**Background**

Metalworkers and joiners often hold the same kind of joint dozens of times in a row, with one hand busy on the torch, the drill or the work. An ordinary screw clamp needs both hands and many turns each time. We need a small one-hand locking C-clamp with tilting pads. It is squeezed shut, stays shut by itself and opens again without losing its setting. It will be used on steel sheet, steel sections and timber.

**Goals**

- Clamp any thickness from 0 to 40 mm, with the pads flat on parallel faces throughout.
- Press with at least 1.2 kN for a hand squeeze of no more than 250 N.
- Stay locked with no hand on it.
- Open with one finger of the same hand, at no more than 80 N.
- Keep its thickness setting from one piece to the next.
- Reach 45 mm in from the edge of thin sheet, measured to the centre of the pads.
- Clear an edge flange that stands out up to 20 mm on either side of the sheet.

**Constraints**

- Shut and empty, no more than 210 mm long and 100 mm wide, to fit a tool pouch.
- No more than 350 g.
- Each pad must fit inside a channel section 22 mm wide, and bear flat on at least 200 mm².
- Workshop use: damp storage, weld spatter, grinding dust, and little oil after the first day.
- Any adjusting thread is to be ISO metric.
- 100,000 clamps a year.
- Works cost of no more than €6 each, complete. Processes and suppliers are open.

**Design reasoning**

Positions are in mm: x across the clamp, y along it from the outer end of the threaded barrel. The joints are A (moving jaw on fixed handle), B (moving handle on jaw), C (link on moving handle), D (link tail on screw) and E (release lever).

## From a 250 N squeeze to 1.2 kN

**1. A toggle, not plain levers.** With 45 mm of reach, simple pliers need a handle of at least 1200 × 45 / 250 = 216 mm. That alone breaks the 210 mm limit. A plain screw clamp has the force but needs two hands, and a full turn of a 1 mm thread for each millimetre that it opens. A toggle's leverage rises steeply just where the force is needed, and it can lock itself.

**2. Design load 1.5 kN.** The user can always set the screw too tight, so I size a quarter above the target. The clamping line passes 64.4 mm from A and the line B–C 21.5 mm, so B and C carry 1500 × 64.4 / 21.5 = 4.5 kN. The link leans 24° to the screw. It puts 4.1 kN into the screw and 1.8 kN sideways into the fixed handle's floor. A carries the vector sum, 5.2 kN.

**3. Lock 0.6 mm past centre.** C rests 0.6 mm beyond the line B–D, which costs only about 0.04 mm of squeeze. The jaws and handles spring an estimated 3 mm at full load, so almost no force is lost. Doubling the overshoot would double the moment that the finger must overcome, now 4.5 kN × 0.62 mm = 2.8 Nm.

## Reaching round a flange

**4. Two C-shaped arms, drop forged in 42CrMo4.** The worst section is the fixed jaw's lower bend, 11.8 mm deep and 6.2 mm thick, with about 125 mm³ of section modulus after draft and rounding. It sees 1500 × 54 = 81 Nm, or 650 MPa, and perhaps 1.4 times that on the inside of the bend. Hardened to 42–48 HRC, the steel yields only above about 1100 MPa, so at 650 × 1.4 = 910 MPa it bends elastically; its fatigue life isn't shown. Mild steel at 250 MPa would need 11.8 × √(650/250) = 19 mm of depth before any margin. Forging asks for a flat parting plane, 5° of draft and round edges.

**5. The fixed jaw is riveted into its handle.** Two 4.6 mm rivets stand 20.6 mm apart. The upper one takes 1500 × 75.8 / 20.2 = 5.6 kN, or 170 MPa in double shear.

## Handles that hold the mechanism

**6. Pressed channels, not solid forgings.** Solid handles of the same outline would fill about 8.8 cm³ of hollow, which adds 8.8 × 7.85 = 69 g and takes the clamp past 350 g. Channels also house the link, spring and lever, and pressing suits the cost aim.

**7. Fixed handle: 2.28 mm 16MnCr5, case hardened.** The link's thrust passes 16 mm from the centre of the section near y = 65. That gives 72 Nm on about 160 mm³, and with the direct pull close to 500 MPa at the free edges. Soft low-carbon sheet at 280 MPa would yield at about 850 N of clamping force, short of the brief. The hard case also carries the link's tail sliding on the floor.

**8. Moving handle: 1.52 mm C45, hardened.** It is 11.1 mm wide in the hand, narrows to 6.8 mm at C to hold the link with 0.3 mm of play, and widens to 9.7 mm at B to straddle the jaw. Bearing under a rivet's 4.2 mm end is 2250 / (4.2 × 1.52) = 350 MPa.

## Setting the thickness and keeping it

**9. An M6 × 1 screw behind the link.** Moving D by 17.1 mm covers 44.5 mm of work, 2.6 mm a turn. The lead angle is 3.4°, so the thread holds its setting.

**10. A welded barrel.** A thread tapped in the handle's sheet would have little more than two turns for 4.1 kN. A headed 16MnCr5 bush gives 7.6 mm of thread, all engaged at the widest setting. Its hollow cone centres the handle's closed end for a butt weld of about 54 mm², which sees 76 MPa mean and an estimated 150 MPa with bending.

**11. A link with a loose tail.** The 3.42 mm C45 link ends in a round tail that only rests on the screw. A peg on its side runs under the handle's turned-in edges. An extension spring pulls the jaw open and keeps the tail seated: 2.3 N/mm × 12.7 mm = 29 N at 11.6 mm from A.

## Opening with one finger

**12. A lever in the moving handle.** Pulling the handles apart needs a second hand. Instead, the link's hump rests on the lever's floor, 9 mm above E, with only 2.8 Nm / 25.5 mm = 110 N. Pressing the lever's tail, some 46 mm below E, first pushes hard near the pivot. The contact then rolls toward the tip and lifts faster. The lever's 9.7° turns the toggle 13.5°. At a friction coefficient of 0.15, B, C and the tail add about 4.2 Nm. The finger then starts with (2.8 + 4.2) Nm / 25.5 mm × 9 / 46 = 54 N, and needs an estimated 60–80 N as the contact rolls. Dry steel would take about 220 N, so rivets B and C, the link's tail and hump and the lever's floor carry a bonded molybdenum disulphide film, which slides dry as easily as well-oiled steel.

## Pads that lie flat

**13. Folded 16MnCr5 shoes, 1.52 mm.** In DC01 at 280 MPa, so thin a shoe may dish on timber from about 800 N, and 1.5 kN needs 1500 / 800 = 1.9 times the strength. The fixed handle's steel, quenched to about 700 MPa, has 2.5 times, enough for 800 × 700 / 280 = 2000 N. On 40 mm work the jaw turns 37° and each pad takes half, 18.5°. Lobes on the jaw stop the pad at about 23.5°. The jaw's rounded nose bears directly on the shoe; the rivet floats in a 5.3 mm eye and only keeps the pad on. A wave washer gives drag, so that the pad doesn't flop edge-on.

## Making 100,000 a year

- **Jaws:** drop forged, trimmed, drilled, hardened, nickel plated and baked. Nothing is ground.
- **Handles and lever:** blanked, pressed and pierced. The moving handle and lever are hardened and tumbled. All are plated.
- **Link and pads:** stamped from strip. The link is hardened and the pads are case hardened.
- **Barrel, screw, rivets:** cold headed. The screw's thread and knurl are rolled.
- **Pivot rivets:** shouldered 23MnB4, so that setting the thin end can't squeeze the fork.
- **Dry film:** molybdenum disulphide, bonded over the nickel before assembly, on rivets B and C, the link's tail and hump and the lever's floor.
- **Spring:** 0.8 mm wire, 24 coils.
- **Bought:** two wave washers, 5.3 × 9 × 0.2 mm.

## Order of assembly

1. Weld barrel and fixed handle while soft; tap, harden and plate.
2. Rivet lever, then link, into the moving handle; rivet that to the moving jaw.
3. Rivet the fixed jaw into its handle.
4. Fit each pad with its washer and rivet.
5. Feed the link's tail in ahead of the turned-in edges, slide it under them, swing the jaw into line and set rivet A.
6. Hook on the spring, run in the screw, and oil the pivots, tail, hump and thread.

## Check against the brief

| Target | Verdict |
|---|---|
| 0–40 mm | Met: 44.5 mm |
| Pads flat throughout | Met: 18.5° needed, about 23.5° available |
| 1.2 kN for 250 N | To be tested: estimated 190 N for 1.2 kN and 250 N for 1.5 kN, oiled; with little oil and a worn film it has still to be worked out. On timber the shoe should stay flat up to about 2 kN. Its 16MnCr5 strip is dearer than DC01 and may crack in the tight folds, so hardened samples have to be tried on timber at 1.5 kN |
| Stays locked | Met by geometry, 0.6 mm past centre; knocks to be tested |
| Release at 80 N | To be tested: at 1.5 kN, an estimated 60–80 N while the dry film is whole. **Missed if the film wears through,** unless well oiled: 100 N poorly oiled, about 220 N dry. As 80 N leaves no margin, the finger's force at 1.5 kN has to be measured, and whether the film lasts under the tail's load, in damp and dust, has to be tested. If it doesn't last, B and C need dry-running bushes, with a thicker link to carry the one at C, or the lever more leverage. The film adds a coating step to the cost |
| Keeps setting | Met: 3.4° lead angle, under the 5.7° at which a thread could slip with a friction coefficient of 0.1 |
| 45 mm reach | Met: 52 mm |
| 20 mm flange | Met for room: 26 and 32 mm. On thin sheet the handle alone opens the pads only about 14 mm, so a taller flange must go in edgewise, or the screw be backed off and set again. This stays open: the toggle must open the jaw further, or the buyer be asked whether edgewise will do |
| 210 × 100 mm | Met: 185 × 88 mm |
| 350 g | Met: about 300 g |
| Pad in 22 mm channel, 200 mm² | Met: 19.05 mm, 267 mm² |
| Damp, spatter, dust | To be tested; all nickel plated but the blackened spring and the stainless washers. The spring will rust in damp storage, and must be coated or wound from stainless wire |
| ISO metric thread | Met: M6 × 1 |
| 100,000 a year | Served by forging, pressing, stamping and heading; the die that closes the handle's end must be proved first |
| €6 | Not costed, so not shown: pieces, coatings and assembly must be priced at 100,000 a year; served by pressed handles, unground forgings and rivets |

Also open before release:

- The tail meets the screw in a line, at √(4070 × 115,400 / (π × 4.7 × 2.8)) ≈ 3400 MPa. It will bed in slightly at the first full loads, and is likely to break the dry film there. The screw's tip, so far unhardened, must be hardened and the contact broadened.
- The fixed handle and the pad shoes rely on about 700 MPa in their quenched cores, and the rivets on about 550 MPa from cold work. Both must be proved on samples.
- The spring's loop passes over its tab with under 0.2 mm to spare, which tolerances can use up: the tab must be narrowed or the loop widened.
- Fatigue has to be worked out for the jaws' bends, the fixed handle's edges and the barrel's weld, once the buyer has named the number of clampings.

design.py (build123d, millimetres) builds the pieces and their assembly, and ends with product, the parts list, where each made piece names the folder of its shop programs.

FILE: design.py
"""Locking C-clamp with swivel pads. Pieces are drawn in the XY plane, the screw's axis along Y, and stood upright at the end."""
from math import asin, atan2, cos, degrees, dist, radians, sin, tan

from build123d import *


def polar(origin, radius, angle):
    return origin[0] + radius * cos(radians(angle)), origin[1] + radius * sin(radians(angle))


def bearing(a, b):
    return degrees(atan2(b[1] - a[1], b[0] - a[0]))


# Linkage, locked with the pads about to touch. The origin is the mouth of the barrel.
A = (-4.5, 89.5)                    # moving jaw in the fixed handle
B = (-27, 86.5)                     # moving handle on the jaw
C = (-17.5, 67.5)                   # link in the moving handle, 0.6 past the line from B to D
D = (-0.88, 30.2)                   # centre of the link's round tail
E = (-21, 33)                       # release lever in the moving handle
JAW_RIVETS = [(2, 99), (0, 78.5)]
GRIP, GRIP_ANGLE, PAD_GAP = (-9.5, 153.7), 6, 0.2       # where the pads meet, and the lean of their faces

# Rivets. A pivot rivet has a shoulder: only its tenon is set, so that the fork keeps its width.
PIVOT, SMALL_PIVOT = (5, 4.2), (3.5, 2.7)               # shank and tenon
HOLE_PLAY, EYE_PLAY = 0.1, 0.2                          # in the holes that hold a rivet, and in those that turn on it
EYE, SMALL_EYE = PIVOT[0] + EYE_PLAY, SMALL_PIVOT[0] + EYE_PLAY
TIP_EYE = 5.3                                           # the pad floats in it, so that the jaw's nose takes the load
FRAME_HOLE = 4.6                                        # the fixed jaw's plain rivets swell to fill it
HEAD, SMALL_HEAD = (7, 1.8), (5, 1.3)                   # across and high
SET_HEAD = (1.5, 0.4)                                   # the same of a tenon's head, in diameters

# Pads
PAD_T, PAD_BEND = 1.52, 0.8
PAD_W, PAD_L, PAD_HEIGHT, EAR_W = 19.05, 21.6, 9.5, 11.4
EAR = [(-0.5, 0, EAR_W / 2), (4.9, 0, 1), (-0.5, 0, EAR_W / 2)]     # its pointed end, about the rivet
JAW_T, WASHER_GAP = 6.2, 0.5        # a wave washer between the jaw and the rear ear gives the pad its drag
WASHER_BORE, WASHER_D = 5.3, 9
FORK = JAW_T + WASHER_GAP
PAD_FOLD = PAD_BEND + PAD_T
PAD_HEM, PAD_HEEL = (PAD_FOLD, PAD_W / 2 - PAD_FOLD), (2 * PAD_FOLD + PAD_BEND, FORK / 2 + PAD_FOLD)    # centres of the bends
FIXED_TIP, MOVING_TIP = (polar(GRIP, PAD_HEIGHT + PAD_GAP / 2, GRIP_ANGLE + turn) for turn in (0, 180))

# Jaws
ROOT_T, ROOT_END = 6.4, (10, 107)                       # the fixed jaw's thicker root keeps the cheeks off the moving jaw
DRAFT, JAW_EDGE = 5, 1.5
LUG, LUG_HOLE, LUG_R, LUG_OFFSET = (-15.5, 85.7), 3.2, 5.3, 1.5
LUG_T = 2.2
RECESS_R, RECESS_SLOPE = 4.5, 22
LOBE, LOBE_R = (4.2, 5.6), 1.9
BOSS_R, BOSS_ROOM = 5, 0.9                              # the boss at A, and its clearance in the fixed jaw
ROOT_R = 5.2                                            # round the fixed jaw's rivets
NOSE_R = PAD_HEIGHT - PAD_T                             # the nose bears on the back of the pad

# Fixed handle and barrel
FIXED_T, FIXED_R, FIXED_HALF = 2.28, 4.1, 6.1           # the floor is flat over the width of the link's edge
CHANNEL = ROOT_T + 0.15
HANDLE_W = CHANNEL + 2 * FIXED_T                        # of both handles
SLOT_END, SLOT_R = 74, 2            # where the fixed jaw passes through the back
LIPS = (15, 36)                     # from where to where the edges are turned right in
LIP_GAP = 3.8
TAB_ROOT, TAB_L, TAB_W, TAB_ANGLE = 56, 6, 2.3, 45      # spring tab lanced from the back
TAB_WINDOW = TAB_L + 2 * FIXED_T
BARREL_D, BARREL_L, BARREL_FLARE, BARREL_EDGE = 9.5, 8.5, 1.5, 0.3
NECK_D, NECK_ANGLE = 11, 30         # the handle's end is closed to a ring, and welded to the barrel
SEAT_ANGLE = 20                     # a hollow cone in the barrel centres that ring

# Moving handle, release lever and link
MOVING_T, LEVER_T, LEVER_W = 1.52, 1.21, 7.8
LINK_T, LINK_EDGE, TAIL_R = 3.42, 0.3, 4.7
LINK_PLAY, JAW_PLAY = 0.3, 0.5                          # sideways in the moving handle
WAIST_W, CHEEK_W = LINK_T + LINK_PLAY + 2 * MOVING_T, JAW_T + JAW_PLAY + 2 * MOVING_T
BACK_END = 80                                           # only the handle's cheeks go on from here
PEG_D, PEG_H = 4.2, 1                                   # the peg keeps the tail under the turned-in edges
HORN = (*polar(C, 7, 107), 2.5)                         # the link's opening stop
# The hump is the locking stop. The lever's floor rolls up it with much force; then the lever's tip lifts its flank fast
HUMP = [(16, 42.3, 40), (-22, 41.5, 2)]

# Adjusting screw, ISO M6 x 1, with a diamond knurl on its knob
THREAD_D, PITCH, KNOB_D, KNOB_L, KNOB_EDGE = 6, 1, 12, 6.3, 0.5
SCREW_L, TIP_D = 40, 4.6
SCREW_IN = D[1] - TAIL_R
SCREW_OUT = SCREW_L - SCREW_IN
HEIGHT = SCREW_OUT + KNOB_L

# Extension spring
WIRE, SPRING_D = 0.8, 5
SPRING_FROM = (-15.1, 84.8)
SPRING_TO, COILS, SPRING_FREE = (1.7, 48.8), 24, 27

# Outlines run anticlockwise round circles (x, y, radius); a negative radius is a hollow, 0 a corner.
JAW_ROOT = [(*JAW_RIVETS[0], ROOT_R), (*A, -BOSS_R - BOSS_ROOM), (JAW_RIVETS[1][0] + 0.4, JAW_RIVETS[1][1], ROOT_R), (15.6, 77.9, -10)]
FIXED_ARM = [(2.2, 147.3, -3), (14.4, 145.2, -5.5), (18.8, 115.9, -9), (5, 129.2, -25), *JAW_ROOT, (24, 114, 16.5), (22.4, 154, 8), (1.5, 162.2, -3)]
MOVING_ARM = [(-21.5, 159.6, -3), (-40.4, 146.8, 7), (-28.6, 107.7, 16), (-38.3, 88.1, -5), (*B, 5.8), (-20.4, 82.2, -1.7), (LUG[0], LUG[1] + LUG_OFFSET, LUG_R),
              (-8.6, 81.6, -3), (*A, BOSS_R), (-9.5, 92.4, 5), (-23.9, 109.6, -8), (-29.9, 140.5, -4.5), (-20.6, 144.6, -3)]
LINK_RIM = [(*C, 4.5), HORN, (*C, 4.5), (-25.5, 61, -5), *HUMP, (-15.9, 40.8, -2), (*D, TAIL_R), (-3.9, 54.3, -5), (-10.2, 56.4, 1.5)]
# A channel is a rounded form along its back, hollowed to one thickness and trimmed to its side view.
BACK_SWEEP = (FIXED_HALF + 150, 48, -150)
FIXED_BACK = [BACK_SWEEP, (-139.6, 103, 150), (-1, 130, 10), (-30, 130, 10)]
FIXED_FRONT = [(-30, 70, 5), (-FIXED_HALF - 5, LIPS[1], -5), (-FIXED_HALF - 5, LIPS[0], -5), (-20, -5, 5), (FIXED_HALF - 5, -5, 5)]
FIXED_SIDE = [(12, 0, 0), (12, 104.8, 0), (5, 86.8, 18), (-1.2, 92.5, 10), (-126.2, 54, -120), (-6.2, 0, 0)]
MOVING_SIDE = [(-35, -14.7, 0), (-29.9, -9.7, 4.9), (0, 9, -25), (-30.2, 36, 14), (3.9, 39, -20), (-26, 64.5, 14), (*B, 5.1), (-30.9, 80.6, -1.2), (-35, 77.3, 0)]
LEVER_SIDE = [(-28, -15.7, 0), (-19, -13.7, 2), (-45.6, -4, 30), (5.5, 18, -25), (*E, 4), (-25, 50, 4), (-23.6, 58, 0.6), (-28, 58.6, 0)]
LEVER_NOSE = [(50, 4.4), (59, 2.25)]                # y and half width: it tapers as the handle does
# Sections: x and y of the back, width, radius, and splay of the walls. The handle narrows to hold the link, and steps out round the jaw.
MOVING_ROWS = [(-29, -18, HANDLE_W, 5, 0), (-29.6, -10, HANDLE_W, 5, 0), (-30.2, -2, HANDLE_W, 5, 0), (-30.7, 6, HANDLE_W, 5, 0), (-30.9, 14, HANDLE_W, 5, 0),
               (-30.5, 22, HANDLE_W, 5, 0), (-29.7, 30, HANDLE_W, 4.7, 0), (-28.7, 38, HANDLE_W, 4.2, 0), (-28.2, 42, HANDLE_W, 4.1, 0), (-27.7, 46, HANDLE_W, 4.1, 0),
               (-27.2, 50, HANDLE_W, 4.1, 0), (-26.7, 54, 10.7, 4, 0), (-26.4, 58, 9, 3.6, 0), (-26.7, 62, 7.1, 3.2, 0), (-27.5, 66, WAIST_W, 3.2, 0),
               (-28.8, 70, WAIST_W, 3.2, 0), (-30.2, 74, WAIST_W, 3.2, 0), (-31.2, 77, WAIST_W, 3.2, 0)]
CHEEK_ROWS = [MOVING_ROWS[-1], (-32.1, 79.5, CHEEK_W, 3.2, 0), (-37.5, 95, CHEEK_W, 3.2, 0)]       # the step runs along the stroke
LEVER_ROWS = [(x, y, LEVER_W, radius, splay) for x, y, radius, splay in [
    (-19.1, -17, 3.5, 20), (-21.2, -7, 3.5, 18), (-23.1, 3, 3.5, 6), (-24.3, 13, 3.5, 0), (-25, 23, 3, 0), (-25.4, 33, 2.5, 0), (-25.25, 43, 2.5, 0), (-24.6, 53, 2.5, 0), (-24.1, 63, 2.5, 0)]]
TAB_LEAN = degrees(asin((TAB_ROOT - BACK_SWEEP[1]) / BACK_SWEEP[2]))
TAB_PLACE = Location(polar(BACK_SWEEP, BACK_SWEEP[2], TAB_LEAN), TAB_LEAN)


def outline(circles, inset=0):
    """A face bounded by arcs of the circles and the tangents between them."""
    circles = [((x, y), r - inset) for x, y, r in circles]
    pairs = list(zip(circles, circles[1:] + circles[:1]))
    ways = [bearing(a, b) - degrees(asin((rb - ra) / dist(a, b))) for (a, ra), (b, rb) in pairs]
    with BuildLine(mode=Mode.PRIVATE) as rim:
        for ((a, ra), (b, rb)), before, way in zip(pairs, ways[-1:] + ways, ways):
            if ra:
                TangentArc(polar(a, ra, before - 90), polar(a, ra, way - 90), tangent=polar((0, 0), 1, before))
            Line(polar(a, ra, way - 90), polar(b, rb, way - 90))
    return Face(Wire(rim.edges()))


def slab(circles, width=30, radius=0, inset=0):
    """The outline, that wide about the middle plane, with rounded edges."""
    with BuildPart(mode=Mode.PRIVATE) as body:
        extrude(outline(circles, inset), width / 2 - inset, both=True)
        if radius:
            fillet(body.edges().filter_by(Plane.XY), radius - inset)
    return body.part


def gutter(rows, inset=0, ruled=False):
    """A form with a rounded back that is open toward +X, or what lies inset inside it."""
    with BuildPart(mode=Mode.PRIVATE) as form:
        for x, y, width, radius, splay in rows:
            near = (x + radius, width / 2 - radius)
            far = polar(near, 25, splay)
            with BuildSketch(Plane.XZ.offset(-y)):
                add(outline([(u, side * z, radius) for (u, z), side in ((near, -1), (far, -1), (far, 1), (near, 1))], inset))
        loft(ruled=ruled)
    return form.part


def fork_holes(points, pivot):
    """The holes of a fork for its rivets: the shank's in the front wall, the tenon's in the rear one."""
    return [Pos(*point, side * 5) * Cylinder((d + HOLE_PLAY) / 2, 10, mode=Mode.PRIVATE) for point in points for d, side in zip(pivot, (1, -1))]


def jaw_forging(arm, tip, angle, thickness):
    """The arm ends in a nose that backs the pad, between two lobes that stop its tilt."""
    right, left = (polar(polar(tip, LOBE[0], angle), LOBE[1], angle + side) for side in (-90, 90))
    with BuildPart(mode=Mode.PRIVATE) as body:
        extrude(outline([*arm, (*right, LOBE_R), (*tip, NOSE_R), (*left, LOBE_R)]), thickness / 2, dir=(0, 0, 1))
        draft(body.faces().sort_by(Axis.Z)[1:-1], Plane.XY, DRAFT)
        fillet(body.edges().group_by(Axis.Z)[-1], JAW_EDGE)
        mirror(about=Plane.XY)
    return body.part


def fixed_jaw_forging():
    with BuildPart(mode=Mode.PRIVATE) as body:
        add(jaw_forging(FIXED_ARM, FIXED_TIP, GRIP_ANGLE + 180, ROOT_T))
        with BuildPart(mode=Mode.INTERSECT):
            Box(400, 400, JAW_T)
            with BuildSketch(Plane.XY.offset(JAW_T / 2)), Locations(ROOT_END):
                Rectangle(50, 50, align=Align.MAX)
            root = extrude(amount=1, taper=80)
            mirror(root, Plane.XY)
    return body.part


def moving_jaw_forging():
    with BuildPart(mode=Mode.PRIVATE) as body:
        add(jaw_forging(MOVING_ARM, MOVING_TIP, GRIP_ANGLE, JAW_T))
        with Locations((LUG[0], LUG[1] - LUG_OFFSET, LUG_T / 2)):
            recess = Cone(RECESS_R, RECESS_R + JAW_T * tan(radians(RECESS_SLOPE)), JAW_T, align=(Align.CENTER, Align.CENTER, Align.MIN), mode=Mode.SUBTRACT)
        mirror(recess, Plane.XY, mode=Mode.SUBTRACT)
    return body.part


def make_fixed_jaw():
    with BuildPart() as jaw:
        add(fixed_jaw_forging())
        with Locations(*JAW_RIVETS):
            Hole(FRAME_HOLE / 2)
        with Locations(FIXED_TIP):
            Hole(TIP_EYE / 2)
    return jaw.part


def make_moving_jaw():
    with BuildPart() as jaw:
        add(moving_jaw_forging())
        with Locations(A, B):
            Hole(EYE / 2)
        with Locations(MOVING_TIP):
            Hole(TIP_EYE / 2)
        with Locations(LUG):
            Hole(LUG_HOLE / 2)
    return jaw.part


def ear(length):
    """An ear's side view, from x = 0 to its rivet at that length."""
    return [(0, -EAR_W / 2, 0), *[(length + x, y, r) for x, y, r in EAR], (0, EAR_W / 2, 0)]


def make_pad():
    """The face lies on x = 0. Each ear is folded back over the shoe and then up beside the jaw."""
    end = PAD_HEIGHT + EAR_W
    section = [(0, 0, 0), (PAD_T, 0, 0), (*PAD_HEM, -PAD_BEND), (*PAD_HEEL, PAD_FOLD), (end, FORK / 2, 0), (end, FORK / 2 + PAD_T, 0), (*PAD_HEEL, -PAD_BEND), (*PAD_HEM, PAD_FOLD)]
    with BuildPart() as pad:
        extrude(Plane.XZ * outline(section), EAR_W / 2, both=True)
        mirror(about=Plane.XY)
        add(slab(ear(PAD_HEIGHT)), mode=Mode.INTERSECT)
        with BuildSketch(Plane.YZ):
            SlotOverall(PAD_L, 2 * PAD_HEM[1])
        extrude(amount=PAD_T)
        add(fork_holes([(PAD_HEIGHT, 0)], PIVOT), mode=Mode.SUBTRACT)
    return pad.part


def spring_tab():
    bend = (-2.5 * FIXED_T, 0)
    with BuildPart(mode=Mode.PRIVATE) as tab:
        with BuildSketch(Plane.XZ), Locations((-FIXED_T / 2, 0)):
            Rectangle(FIXED_T, TAB_W)
        revolve(axis=Axis(bend, (0, 0, -1)), revolution_arc=TAB_ANGLE)
        extrude(tab.faces().sort_by(Axis.Y)[0], TAB_L)
    return tab.part.moved(TAB_PLACE)


def fixed_form(front, inset=0):
    """The fixed handle's outside, or what lies inset inside it."""
    return slab(FIXED_BACK + front, HANDLE_W, FIXED_R, inset)


def neck(inset=0):
    """The cone in which the handle's end is closed, down to its seat in the barrel."""
    corner = (NECK_D / 2 - inset, BARREL_L + inset * tan(radians(NECK_ANGLE / 2)))
    far = polar(corner, 160, 90 - NECK_ANGLE)
    end = [(0, 0), (corner[0], 0)] if inset else [(0, seat(0))]
    with BuildPart(mode=Mode.PRIVATE) as cone:
        with BuildSketch():
            Polygon(*end, corner, far, (0, far[1]), align=None)
        revolve(axis=Axis.Y)
    return cone.part


def seat(radius):
    """The height of the barrel's hollow cone at that radius."""
    return BARREL_L - (NECK_D / 2 - radius) * tan(radians(SEAT_ANGLE))


def fixed_channel(outside, inside, side):
    """The fixed jaw passes through a slot in the channel's back."""
    with BuildPart(mode=Mode.PRIVATE) as channel:
        add(outside)
        add(inside, mode=Mode.SUBTRACT)
        add(slab(side), mode=Mode.INTERSECT)
        with BuildSketch(Plane.YZ), Locations((SLOT_END + 20, 0)):
            RectangleRounded(40, CHANNEL, SLOT_R)
        extrude(amount=15, mode=Mode.SUBTRACT)
        with Locations(TAB_PLACE):
            Box(3 * FIXED_T, TAB_WINDOW, TAB_W, align=(Align.CENTER, Align.MAX, Align.CENTER), mode=Mode.SUBTRACT)
        add(spring_tab())
        add(fork_holes([A], PIVOT), mode=Mode.SUBTRACT)
        with Locations(*JAW_RIVETS):
            Hole(FRAME_HOLE / 2)
    return channel.part


def make_fixed_handle():
    with BuildPart() as handle:
        add(fixed_channel(*(fixed_form(FIXED_FRONT, inset) & neck(inset) for inset in (0, FIXED_T)), FIXED_SIDE))
        with Locations((-FIXED_HALF, 0)):
            Box(2 * FIXED_HALF, 2 * LIPS[1] + 20, LIP_GAP, mode=Mode.SUBTRACT)
    return handle.part


def moving_form(inset=0):
    with BuildPart(mode=Mode.PRIVATE) as form:
        add(gutter(MOVING_ROWS, inset))
        add(gutter(CHEEK_ROWS, inset, ruled=True))
    return form.part


def make_moving_handle():
    with BuildPart() as handle:
        add(moving_form())
        add(moving_form(MOVING_T), mode=Mode.SUBTRACT)
        add(slab(MOVING_SIDE), mode=Mode.INTERSECT)
        with Locations((B[0], BACK_END)):
            Box(30, 30, JAW_T + JAW_PLAY, align=(Align.CENTER, Align.MIN, Align.CENTER), mode=Mode.SUBTRACT)
        add(fork_holes([B, C], PIVOT) + fork_holes([E], SMALL_PIVOT), mode=Mode.SUBTRACT)
    return handle.part


def make_release_lever():
    """A gutter that splays to a spoon and nests in the handle. Its floor is flat under the link's hump."""
    with BuildPart() as lever:
        add(gutter(LEVER_ROWS))
        add(gutter(LEVER_ROWS, LEVER_T), mode=Mode.SUBTRACT)
        add(slab(LEVER_SIDE), mode=Mode.INTERSECT)
        with BuildSketch(Plane.YZ):
            Polygon(*LEVER_NOSE, (LEVER_NOSE[1][0], LEVER_W), align=None)
            mirror(about=Plane.XZ)
        extrude(amount=-50, mode=Mode.SUBTRACT)
        with Locations(E):
            Hole(SMALL_EYE / 2)
    return lever.part


def make_link():
    with BuildPart() as link:
        add(slab(LINK_RIM, LINK_T, LINK_EDGE))
        with Locations(C):
            Hole(EYE / 2)
        with Locations((*D, (LINK_T + PEG_H) / 2)):
            Cylinder(PEG_D / 2, PEG_H)
        with Locations((*D, (PEG_H - LINK_T) / 2)):
            Cylinder(PEG_D / 2, PEG_H, mode=Mode.SUBTRACT)
    return link.part


def barrel_outside():
    """Radius and height. The mouth lies on z = 0."""
    side = BARREL_D / 2
    return [(side - BARREL_EDGE, 0), (side, BARREL_EDGE), (side, BARREL_L - BARREL_FLARE), (NECK_D / 2, BARREL_L)]


def make_barrel():
    with BuildPart() as barrel:
        with BuildSketch(Plane.XZ):
            Polygon((THREAD_D / 2, 0), *barrel_outside(), (THREAD_D / 2, seat(THREAD_D / 2)), align=None)
        revolve(axis=Axis.Z)
    return barrel.part


def screw_profile(shank):
    """Radius and height, from the knob's end to the tip. The knob's inner face lies on z = 0."""
    knob, edge = KNOB_D / 2, KNOB_EDGE
    return [(0, -KNOB_L), (knob - edge, -KNOB_L), (knob, edge - KNOB_L), (knob, -edge), (knob - edge, 0), (THREAD_D / 2 + edge, 0),
            (THREAD_D / 2, edge), (shank / 2, PITCH), (shank / 2, SCREW_L - (shank - TIP_D) / 2), (TIP_D / 2, SCREW_L), (0, SCREW_L)]


def make_screw():
    with BuildPart() as screw:
        with BuildSketch(Plane.XZ):
            Polygon(*screw_profile(THREAD_D), align=None)
        revolve(axis=Axis.Z)
    return screw.part


def make_spring():
    with BuildPart() as spring:
        with BuildSketch():
            Circle(SPRING_D / 2)
            Circle(SPRING_D / 2 - WIRE, mode=Mode.SUBTRACT)
        extrude(amount=dist(SPRING_FROM, SPRING_TO))
    return spring.part


def make_wave_washer():
    with BuildPart() as washer:
        with BuildSketch():
            Circle(WASHER_D / 2)
            Circle(WASHER_BORE / 2, mode=Mode.SUBTRACT)
        extrude(amount=WASHER_GAP)
    return washer.part


def rivet(grip, shank, tenon, wall, head, set_head):
    """The tenon lies in the rear wall, under the head that is set."""
    top, shoulder = grip / 2, wall - grip / 2
    with BuildPart() as body:
        with BuildSketch(Plane.XZ):
            with BuildLine():
                Polyline((head[0] / 2, top), (shank / 2, top), (shank / 2, shoulder), *[(tenon / 2, shoulder)] * (tenon < shank), (tenon / 2, -top), (set_head[0] / 2, -top))
                TangentArc((0, -top - set_head[1]), (set_head[0] / 2, -top), tangent=(1, 0))
                TangentArc((0, top + head[1]), (head[0] / 2, top), tangent=(1, 0))
                Line((0, top + head[1]), (0, -top - set_head[1]))
            make_face()
        revolve(axis=Axis.Z)
    return body.part


def pivot_rivet(grip, wall, pivot=PIVOT, head=HEAD):
    return rivet(grip, *pivot, wall, head, [share * pivot[1] for share in SET_HEAD])


def make_frame_rivet():
    return rivet(HANDLE_W, FRAME_HOLE, FRAME_HOLE, FIXED_T, HEAD, HEAD)


def make_long_rivet():
    return pivot_rivet(HANDLE_W, FIXED_T)


def make_short_rivet():
    return pivot_rivet(CHEEK_W, MOVING_T)


def make_link_rivet():
    return pivot_rivet(WAIST_W, MOVING_T)


def make_pad_rivet():
    return pivot_rivet(FORK + 2 * PAD_T, PAD_T)


def make_lever_rivet():
    return pivot_rivet(HANDLE_W, MOVING_T, SMALL_PIVOT, SMALL_HEAD)


if __name__ == "__main__":
    up = Location((0, 0, HEIGHT), (90, 0, 0))

    pad, frame_rivet, pad_rivet, washer = make_pad(), make_frame_rivet(), make_pad_rivet(), make_wave_washer()

    assembly = Compound(children=[
        up * make_fixed_handle(),  # Fixed handle-1
        up * make_fixed_jaw(),  # Fixed jaw-1
        up * make_moving_jaw(),  # Moving jaw-1
        up * make_moving_handle(),  # Moving handle-1
        up * make_link(),  # Link-1
        up * make_release_lever(),  # Release lever-1
        up * Rot(-90, 0, 0) * make_barrel(),  # Barrel-1
        up * Pos(0, -SCREW_OUT) * Rot(-90, 0, 0) * make_screw(),  # Screw-1
        up * Location(SPRING_TO, bearing(SPRING_TO, SPRING_FROM)) * Rot(0, 90, 0) * make_spring(),  # Spring-1
        *[up * Location(GRIP, GRIP_ANGLE + turn) * Pos(PAD_GAP / 2, 0, -WASHER_GAP / 2) * pad for turn in (0, 180)],  # Pad
        *[up * Pos(p) * frame_rivet for p in JAW_RIVETS],  # Frame rivet
        *[up * Pos(*p, -WASHER_GAP / 2) * pad_rivet for p in (FIXED_TIP, MOVING_TIP)],  # Pad rivet
        *[up * Pos(*p, -JAW_T / 2 - WASHER_GAP) * washer for p in (FIXED_TIP, MOVING_TIP)],  # Wave washer
        up * Pos(A) * make_long_rivet(),  # Long rivet-1
        up * Pos(B) * make_short_rivet(),  # Short rivet-1
        up * Pos(C) * make_link_rivet(),  # Link rivet-1
        up * Pos(E) * make_lever_rivet(),  # Lever rivet-1
    ])

    def at(point):
        return [point[0], 0, point[1] + HEIGHT]

    def piece(folder, material, **more):
        return {"folder": folder, "material": material, "finish": "nickel", **more}

    def thread(male, start, end):
        return [{"male": male, "d": THREAD_D, "pitch": PITCH, "from": [0, 0, start], "to": [0, 0, end]}]

    def hinge(name, on, moves, point, axis, **more):
        return {"name": name, "type": "hinge", "on": on, "moves": moves, "at": at(point), "axis": axis, **more}

    def put(copies, way, travel=20):
        return {"put": copies, "from": way, "travel": travel}

    def setting(back, tilt):
        return {"adjust": back / PITCH * 360, "tail.slide": back, "fixed pad": tilt, "moving pad": -tilt}

    FRONT, BACK, LEFT, RIGHT, ABOVE, BELOW = [0, -1, 0], [0, 1, 0], [-1, 0, 0], [1, 0, 0], [0, 0, 1], [0, 0, -1]
    TO_FIXED, TO_MOVING = ([side * cos(radians(GRIP_ANGLE)), 0, side * sin(radians(GRIP_ANGLE))] for side in (1, -1))
    OPEN, JAW_OPEN, TILT = 50.3, 48.5, 23.5     # degrees of the toggle, of the jaw and of a pad
    PRESS, TRIP = 9.7, 13.5             # the pressed lever turns the toggle by TRIP; dead centre lies at 2.6, and the pins slip by 6.5 oiled and 10.5 dry
    TIGHTEST, WIDEST = -5.3, 17.1       # the screw run in until the pads meet with the handle open, and backed out for work of 44.5 mm
    TRAVEL = 18.2                       # until the tail rests on the barrel
    FEED, FEED_L = 8, 10                # the frame's angle and travel as it goes over the link's tail
    CLAMP_FORCE, HAND_FORCE = 1500, 250
    product = {
        "name": "Locking C-clamp with swivel pads",
        "yearly": 100000,
        "pieces": {
            "Fixed handle": piece("fixed_handle", "case-hardening steel 16MnCr5"),
            "Fixed jaw": piece("fixed_jaw", "alloy steel 42CrMo4"),
            "Moving jaw": piece("moving_jaw", "alloy steel 42CrMo4"),
            "Moving handle": piece("moving_handle", "steel C45"),
            "Link": piece("link", "steel C45"),
            "Release lever": piece("release_lever", "steel C45"),
            "Barrel": piece("barrel", "case-hardening steel 16MnCr5", threads=thread(False, 0, seat(THREAD_D / 2))),
            "Screw": piece("screw", "steel C45", threads=thread(True, 1.5 * PITCH, SCREW_L)),
            "Spring": piece("spring", "spring steel", finish="blackened steel"),
            "Pad": piece("pad", "case-hardening steel 16MnCr5"),
            "Wave washer": {"bought": "wave washer, single bow, 5.3 x 9 x 0.2, 0.9 high, 12 N at 0.5", "material": "stainless spring steel 301", "finish": "stainless steel", "flexible": True, "grams": 0.07},
            **{f"{name} rivet": piece(f"{name.lower()}_rivet", "bolt steel 23MnB4", set=True) for name in ("Frame", "Long", "Short", "Link", "Pad", "Lever")}},
        "bodies": {
            "frame": ["Fixed handle-1", "Fixed jaw-1", "Barrel-1"], "screw": ["Screw-1"], "link": ["Link-1"], "jaw": ["Moving jaw-1"],
            "handle": ["Moving handle-1", "Short rivet-1", "Link rivet-1", "Lever rivet-1"], "lever": ["Release lever-1"],
            "fixed pad": ["Pad-1", "Pad rivet-1", "Wave washer-1"], "moving pad": ["Pad-2", "Pad rivet-2", "Wave washer-2"]},
        "joins": [
            ["Barrel-1", "Fixed handle-1", "weld"],     # resistance butt welded through the whole ring while soft, then hardened as one
            *[[name, "Fixed handle-1", "stake"] for name in ("Frame rivet-1", "Frame rivet-2", "Long rivet-1")],
            *[[f"Frame rivet-{n}", "Fixed jaw-1", "stake"] for n in (1, 2)],    # their shanks swell tight in it; the heads lie on the handle
            *[[f"Pad rivet-{n}", f"Pad-{n}", "stake"] for n in (1, 2)],
            *[[name, "Moving handle-1", "stake"] for name in ("Short rivet-1", "Link rivet-1", "Lever rivet-1")]],
        # Rivets B and C, the link's tail and hump, and the lever's floor carry a bonded molybdenum disulphide film over the nickel.
        # The pivots, the link's tail and hump, and the thread are oiled on assembly.
        "joints": [
            # For the full clamping force, the screw goes in about one turn past where the locked pads touch the work.
            # The handle opens fully on narrow settings only: on the widest, the jaw reaches its stop first
            {"name": "adjust", "type": "screw", "on": "frame", "moves": "screw", "at": at((0, 0)), "axis": BELOW, "pitch": PITCH,
             "range": [TIGHTEST / PITCH * 360, (SCREW_IN / PITCH + 1) * 360], "after": {"toggle": OPEN}, "comes_out": True},
            {"name": "tail", "type": "turn-slide", "on": "frame", "moves": "link", "at": at(D), "axis": BELOW, "about": FRONT,
             "range": {"slide": [TIGHTEST, TRAVEL], "turn": [-8.5, 19.2]}},
            # The hand only swings the toggle. Shut, the work's pressure holds it on the hump, past dead centre
            hinge("toggle", "link", "handle", C, BACK, range=[0, OPEN], holds_by="hand"),
            hinge("jaw", "frame", "jaw", A, FRONT, range=[-0.2, JAW_OPEN]),
            # The lever doesn't wait for the toggle: its nose pushes the toggle open
            hinge("release", "handle", "lever", E, BACK, range=[0, PRESS], after={"toggle": TRIP}, holds_by="hand"),
            # The washer's drag keeps each pad where it was left, until the work turns it flat.
            hinge("fixed pad", "frame", "fixed pad", FIXED_TIP, FRONT, range=[-TILT, TILT], after={"toggle": OPEN}, holds_by=["Wave washer-1", "Fixed jaw-1"]),
            hinge("moving pad", "jaw", "moving pad", MOVING_TIP, FRONT, range=[-TILT, TILT], after={"toggle": OPEN}, holds_by=["Wave washer-2", "Moving jaw-1"])],
        "loops": [{"between": ["jaw", "handle"], "at": at(B), "axis": FRONT}],
        # The spring pulls the jaw open, and so keeps the link's tail on the screw's tip.
        "followers": [{"joint": "tail.slide", "between": ["Link-1", "Screw-1"], "toward": 1}],
        "springs": [{"copy": "Spring-1", "from": ["frame", at(SPRING_TO)], "to": ["jaw", at(SPRING_FROM)]}],
        "stops": [
            {"joint": "tail.slide", "at": TRAVEL, "between": ["Link-1", "Barrel-1"]},
            {"joint": "jaw", "at": JAW_OPEN, "between": ["Moving jaw-1", "Fixed jaw-1"]},
            {"joint": "toggle", "at": 0, "between": ["Link-1", "Release lever-1"]},
            {"joint": "toggle", "at": OPEN, "between": ["Link-1", "Moving handle-1"]},
            *[{"joint": "release", "at": end, "between": ["Release lever-1", "Moving handle-1"]} for end in (0, PRESS)],
            *[{"joint": "fixed pad", "at": end, "between": ["Pad-1", "Fixed jaw-1"]} for end in (-TILT, TILT)],
            *[{"joint": "moving pad", "at": end, "between": ["Pad-2", "Moving jaw-1"]} for end in (-TILT, TILT)]],
        "order": [
            {"put": ["Moving handle-1"]}, put(["Release lever-1"], RIGHT), put(["Lever rivet-1"], FRONT), put(["Link-1"], RIGHT), put(["Link rivet-1"], FRONT),
            put(["Moving jaw-1"], ABOVE), put(["Short rivet-1"], FRONT), put(["Pad-2"], TO_FIXED), put(["Wave washer-2"], ABOVE), put(["Pad rivet-2"], FRONT),
            {"group": "frame", "steps": [
                {"put": ["Fixed handle-1"]}, put(["Barrel-1"], BELOW), put(["Fixed jaw-1"], ABOVE, 40), put(["Frame rivet-1", "Frame rivet-2"], FRONT),
                put(["Pad-1"], TO_MOVING), put(["Wave washer-1"], ABOVE), put(["Pad rivet-1"], FRONT)]},
            # The link's tail is fed in ahead of the turned-in edges and slid under them; then the frame is swung onto the jaw.
            {"put": ["@frame"], "turn": {"at": at(D), "axis": BACK, "angle": FEED}, "path": [[-FEED_L * sin(radians(FEED)), 0, -FEED_L * cos(radians(FEED))], [6, 0, -10], [30, 0, 0]]},
            put(["Long rivet-1"], FRONT), put(["Spring-1"], LEFT), put(["Screw-1"], BELOW, 30)],
        "show": [
            {"move": {"release": PRESS, "toggle": TRIP}, "seconds": 0.7},
            {"move": {"release": 0, "toggle": OPEN}, "seconds": 0.8},
            {"move": {**setting(WIDEST, 21), "toggle": 30}, "seconds": 2},
            {"move": {**setting(WIDEST, 21), "toggle": 0}, "seconds": 0.8},
            {"move": {**setting(0, 0), "toggle": 0}, "seconds": 1.7}],
        "stands": False,
        "spec": {
            "size": [88, PAD_W, 186], "grams": 300,
            # The jaw first closes with no load. The hand's force gives the clamping force over the toggle's last 24 degrees, as the frame springs 3 mm
            "work": [{"drive": "toggle", "by": "hand", "out": "jaw", "travel": 12}],
            "loads": [{"on": "Pad-1", "newtons": CLAMP_FORCE, "way": TO_FIXED, "at": at(GRIP)}, {"on": "Pad-2", "newtons": CLAMP_FORCE, "way": TO_MOVING, "at": at(GRIP)},
                      {"joint": "toggle", "newtons": HAND_FORCE}]},
    }
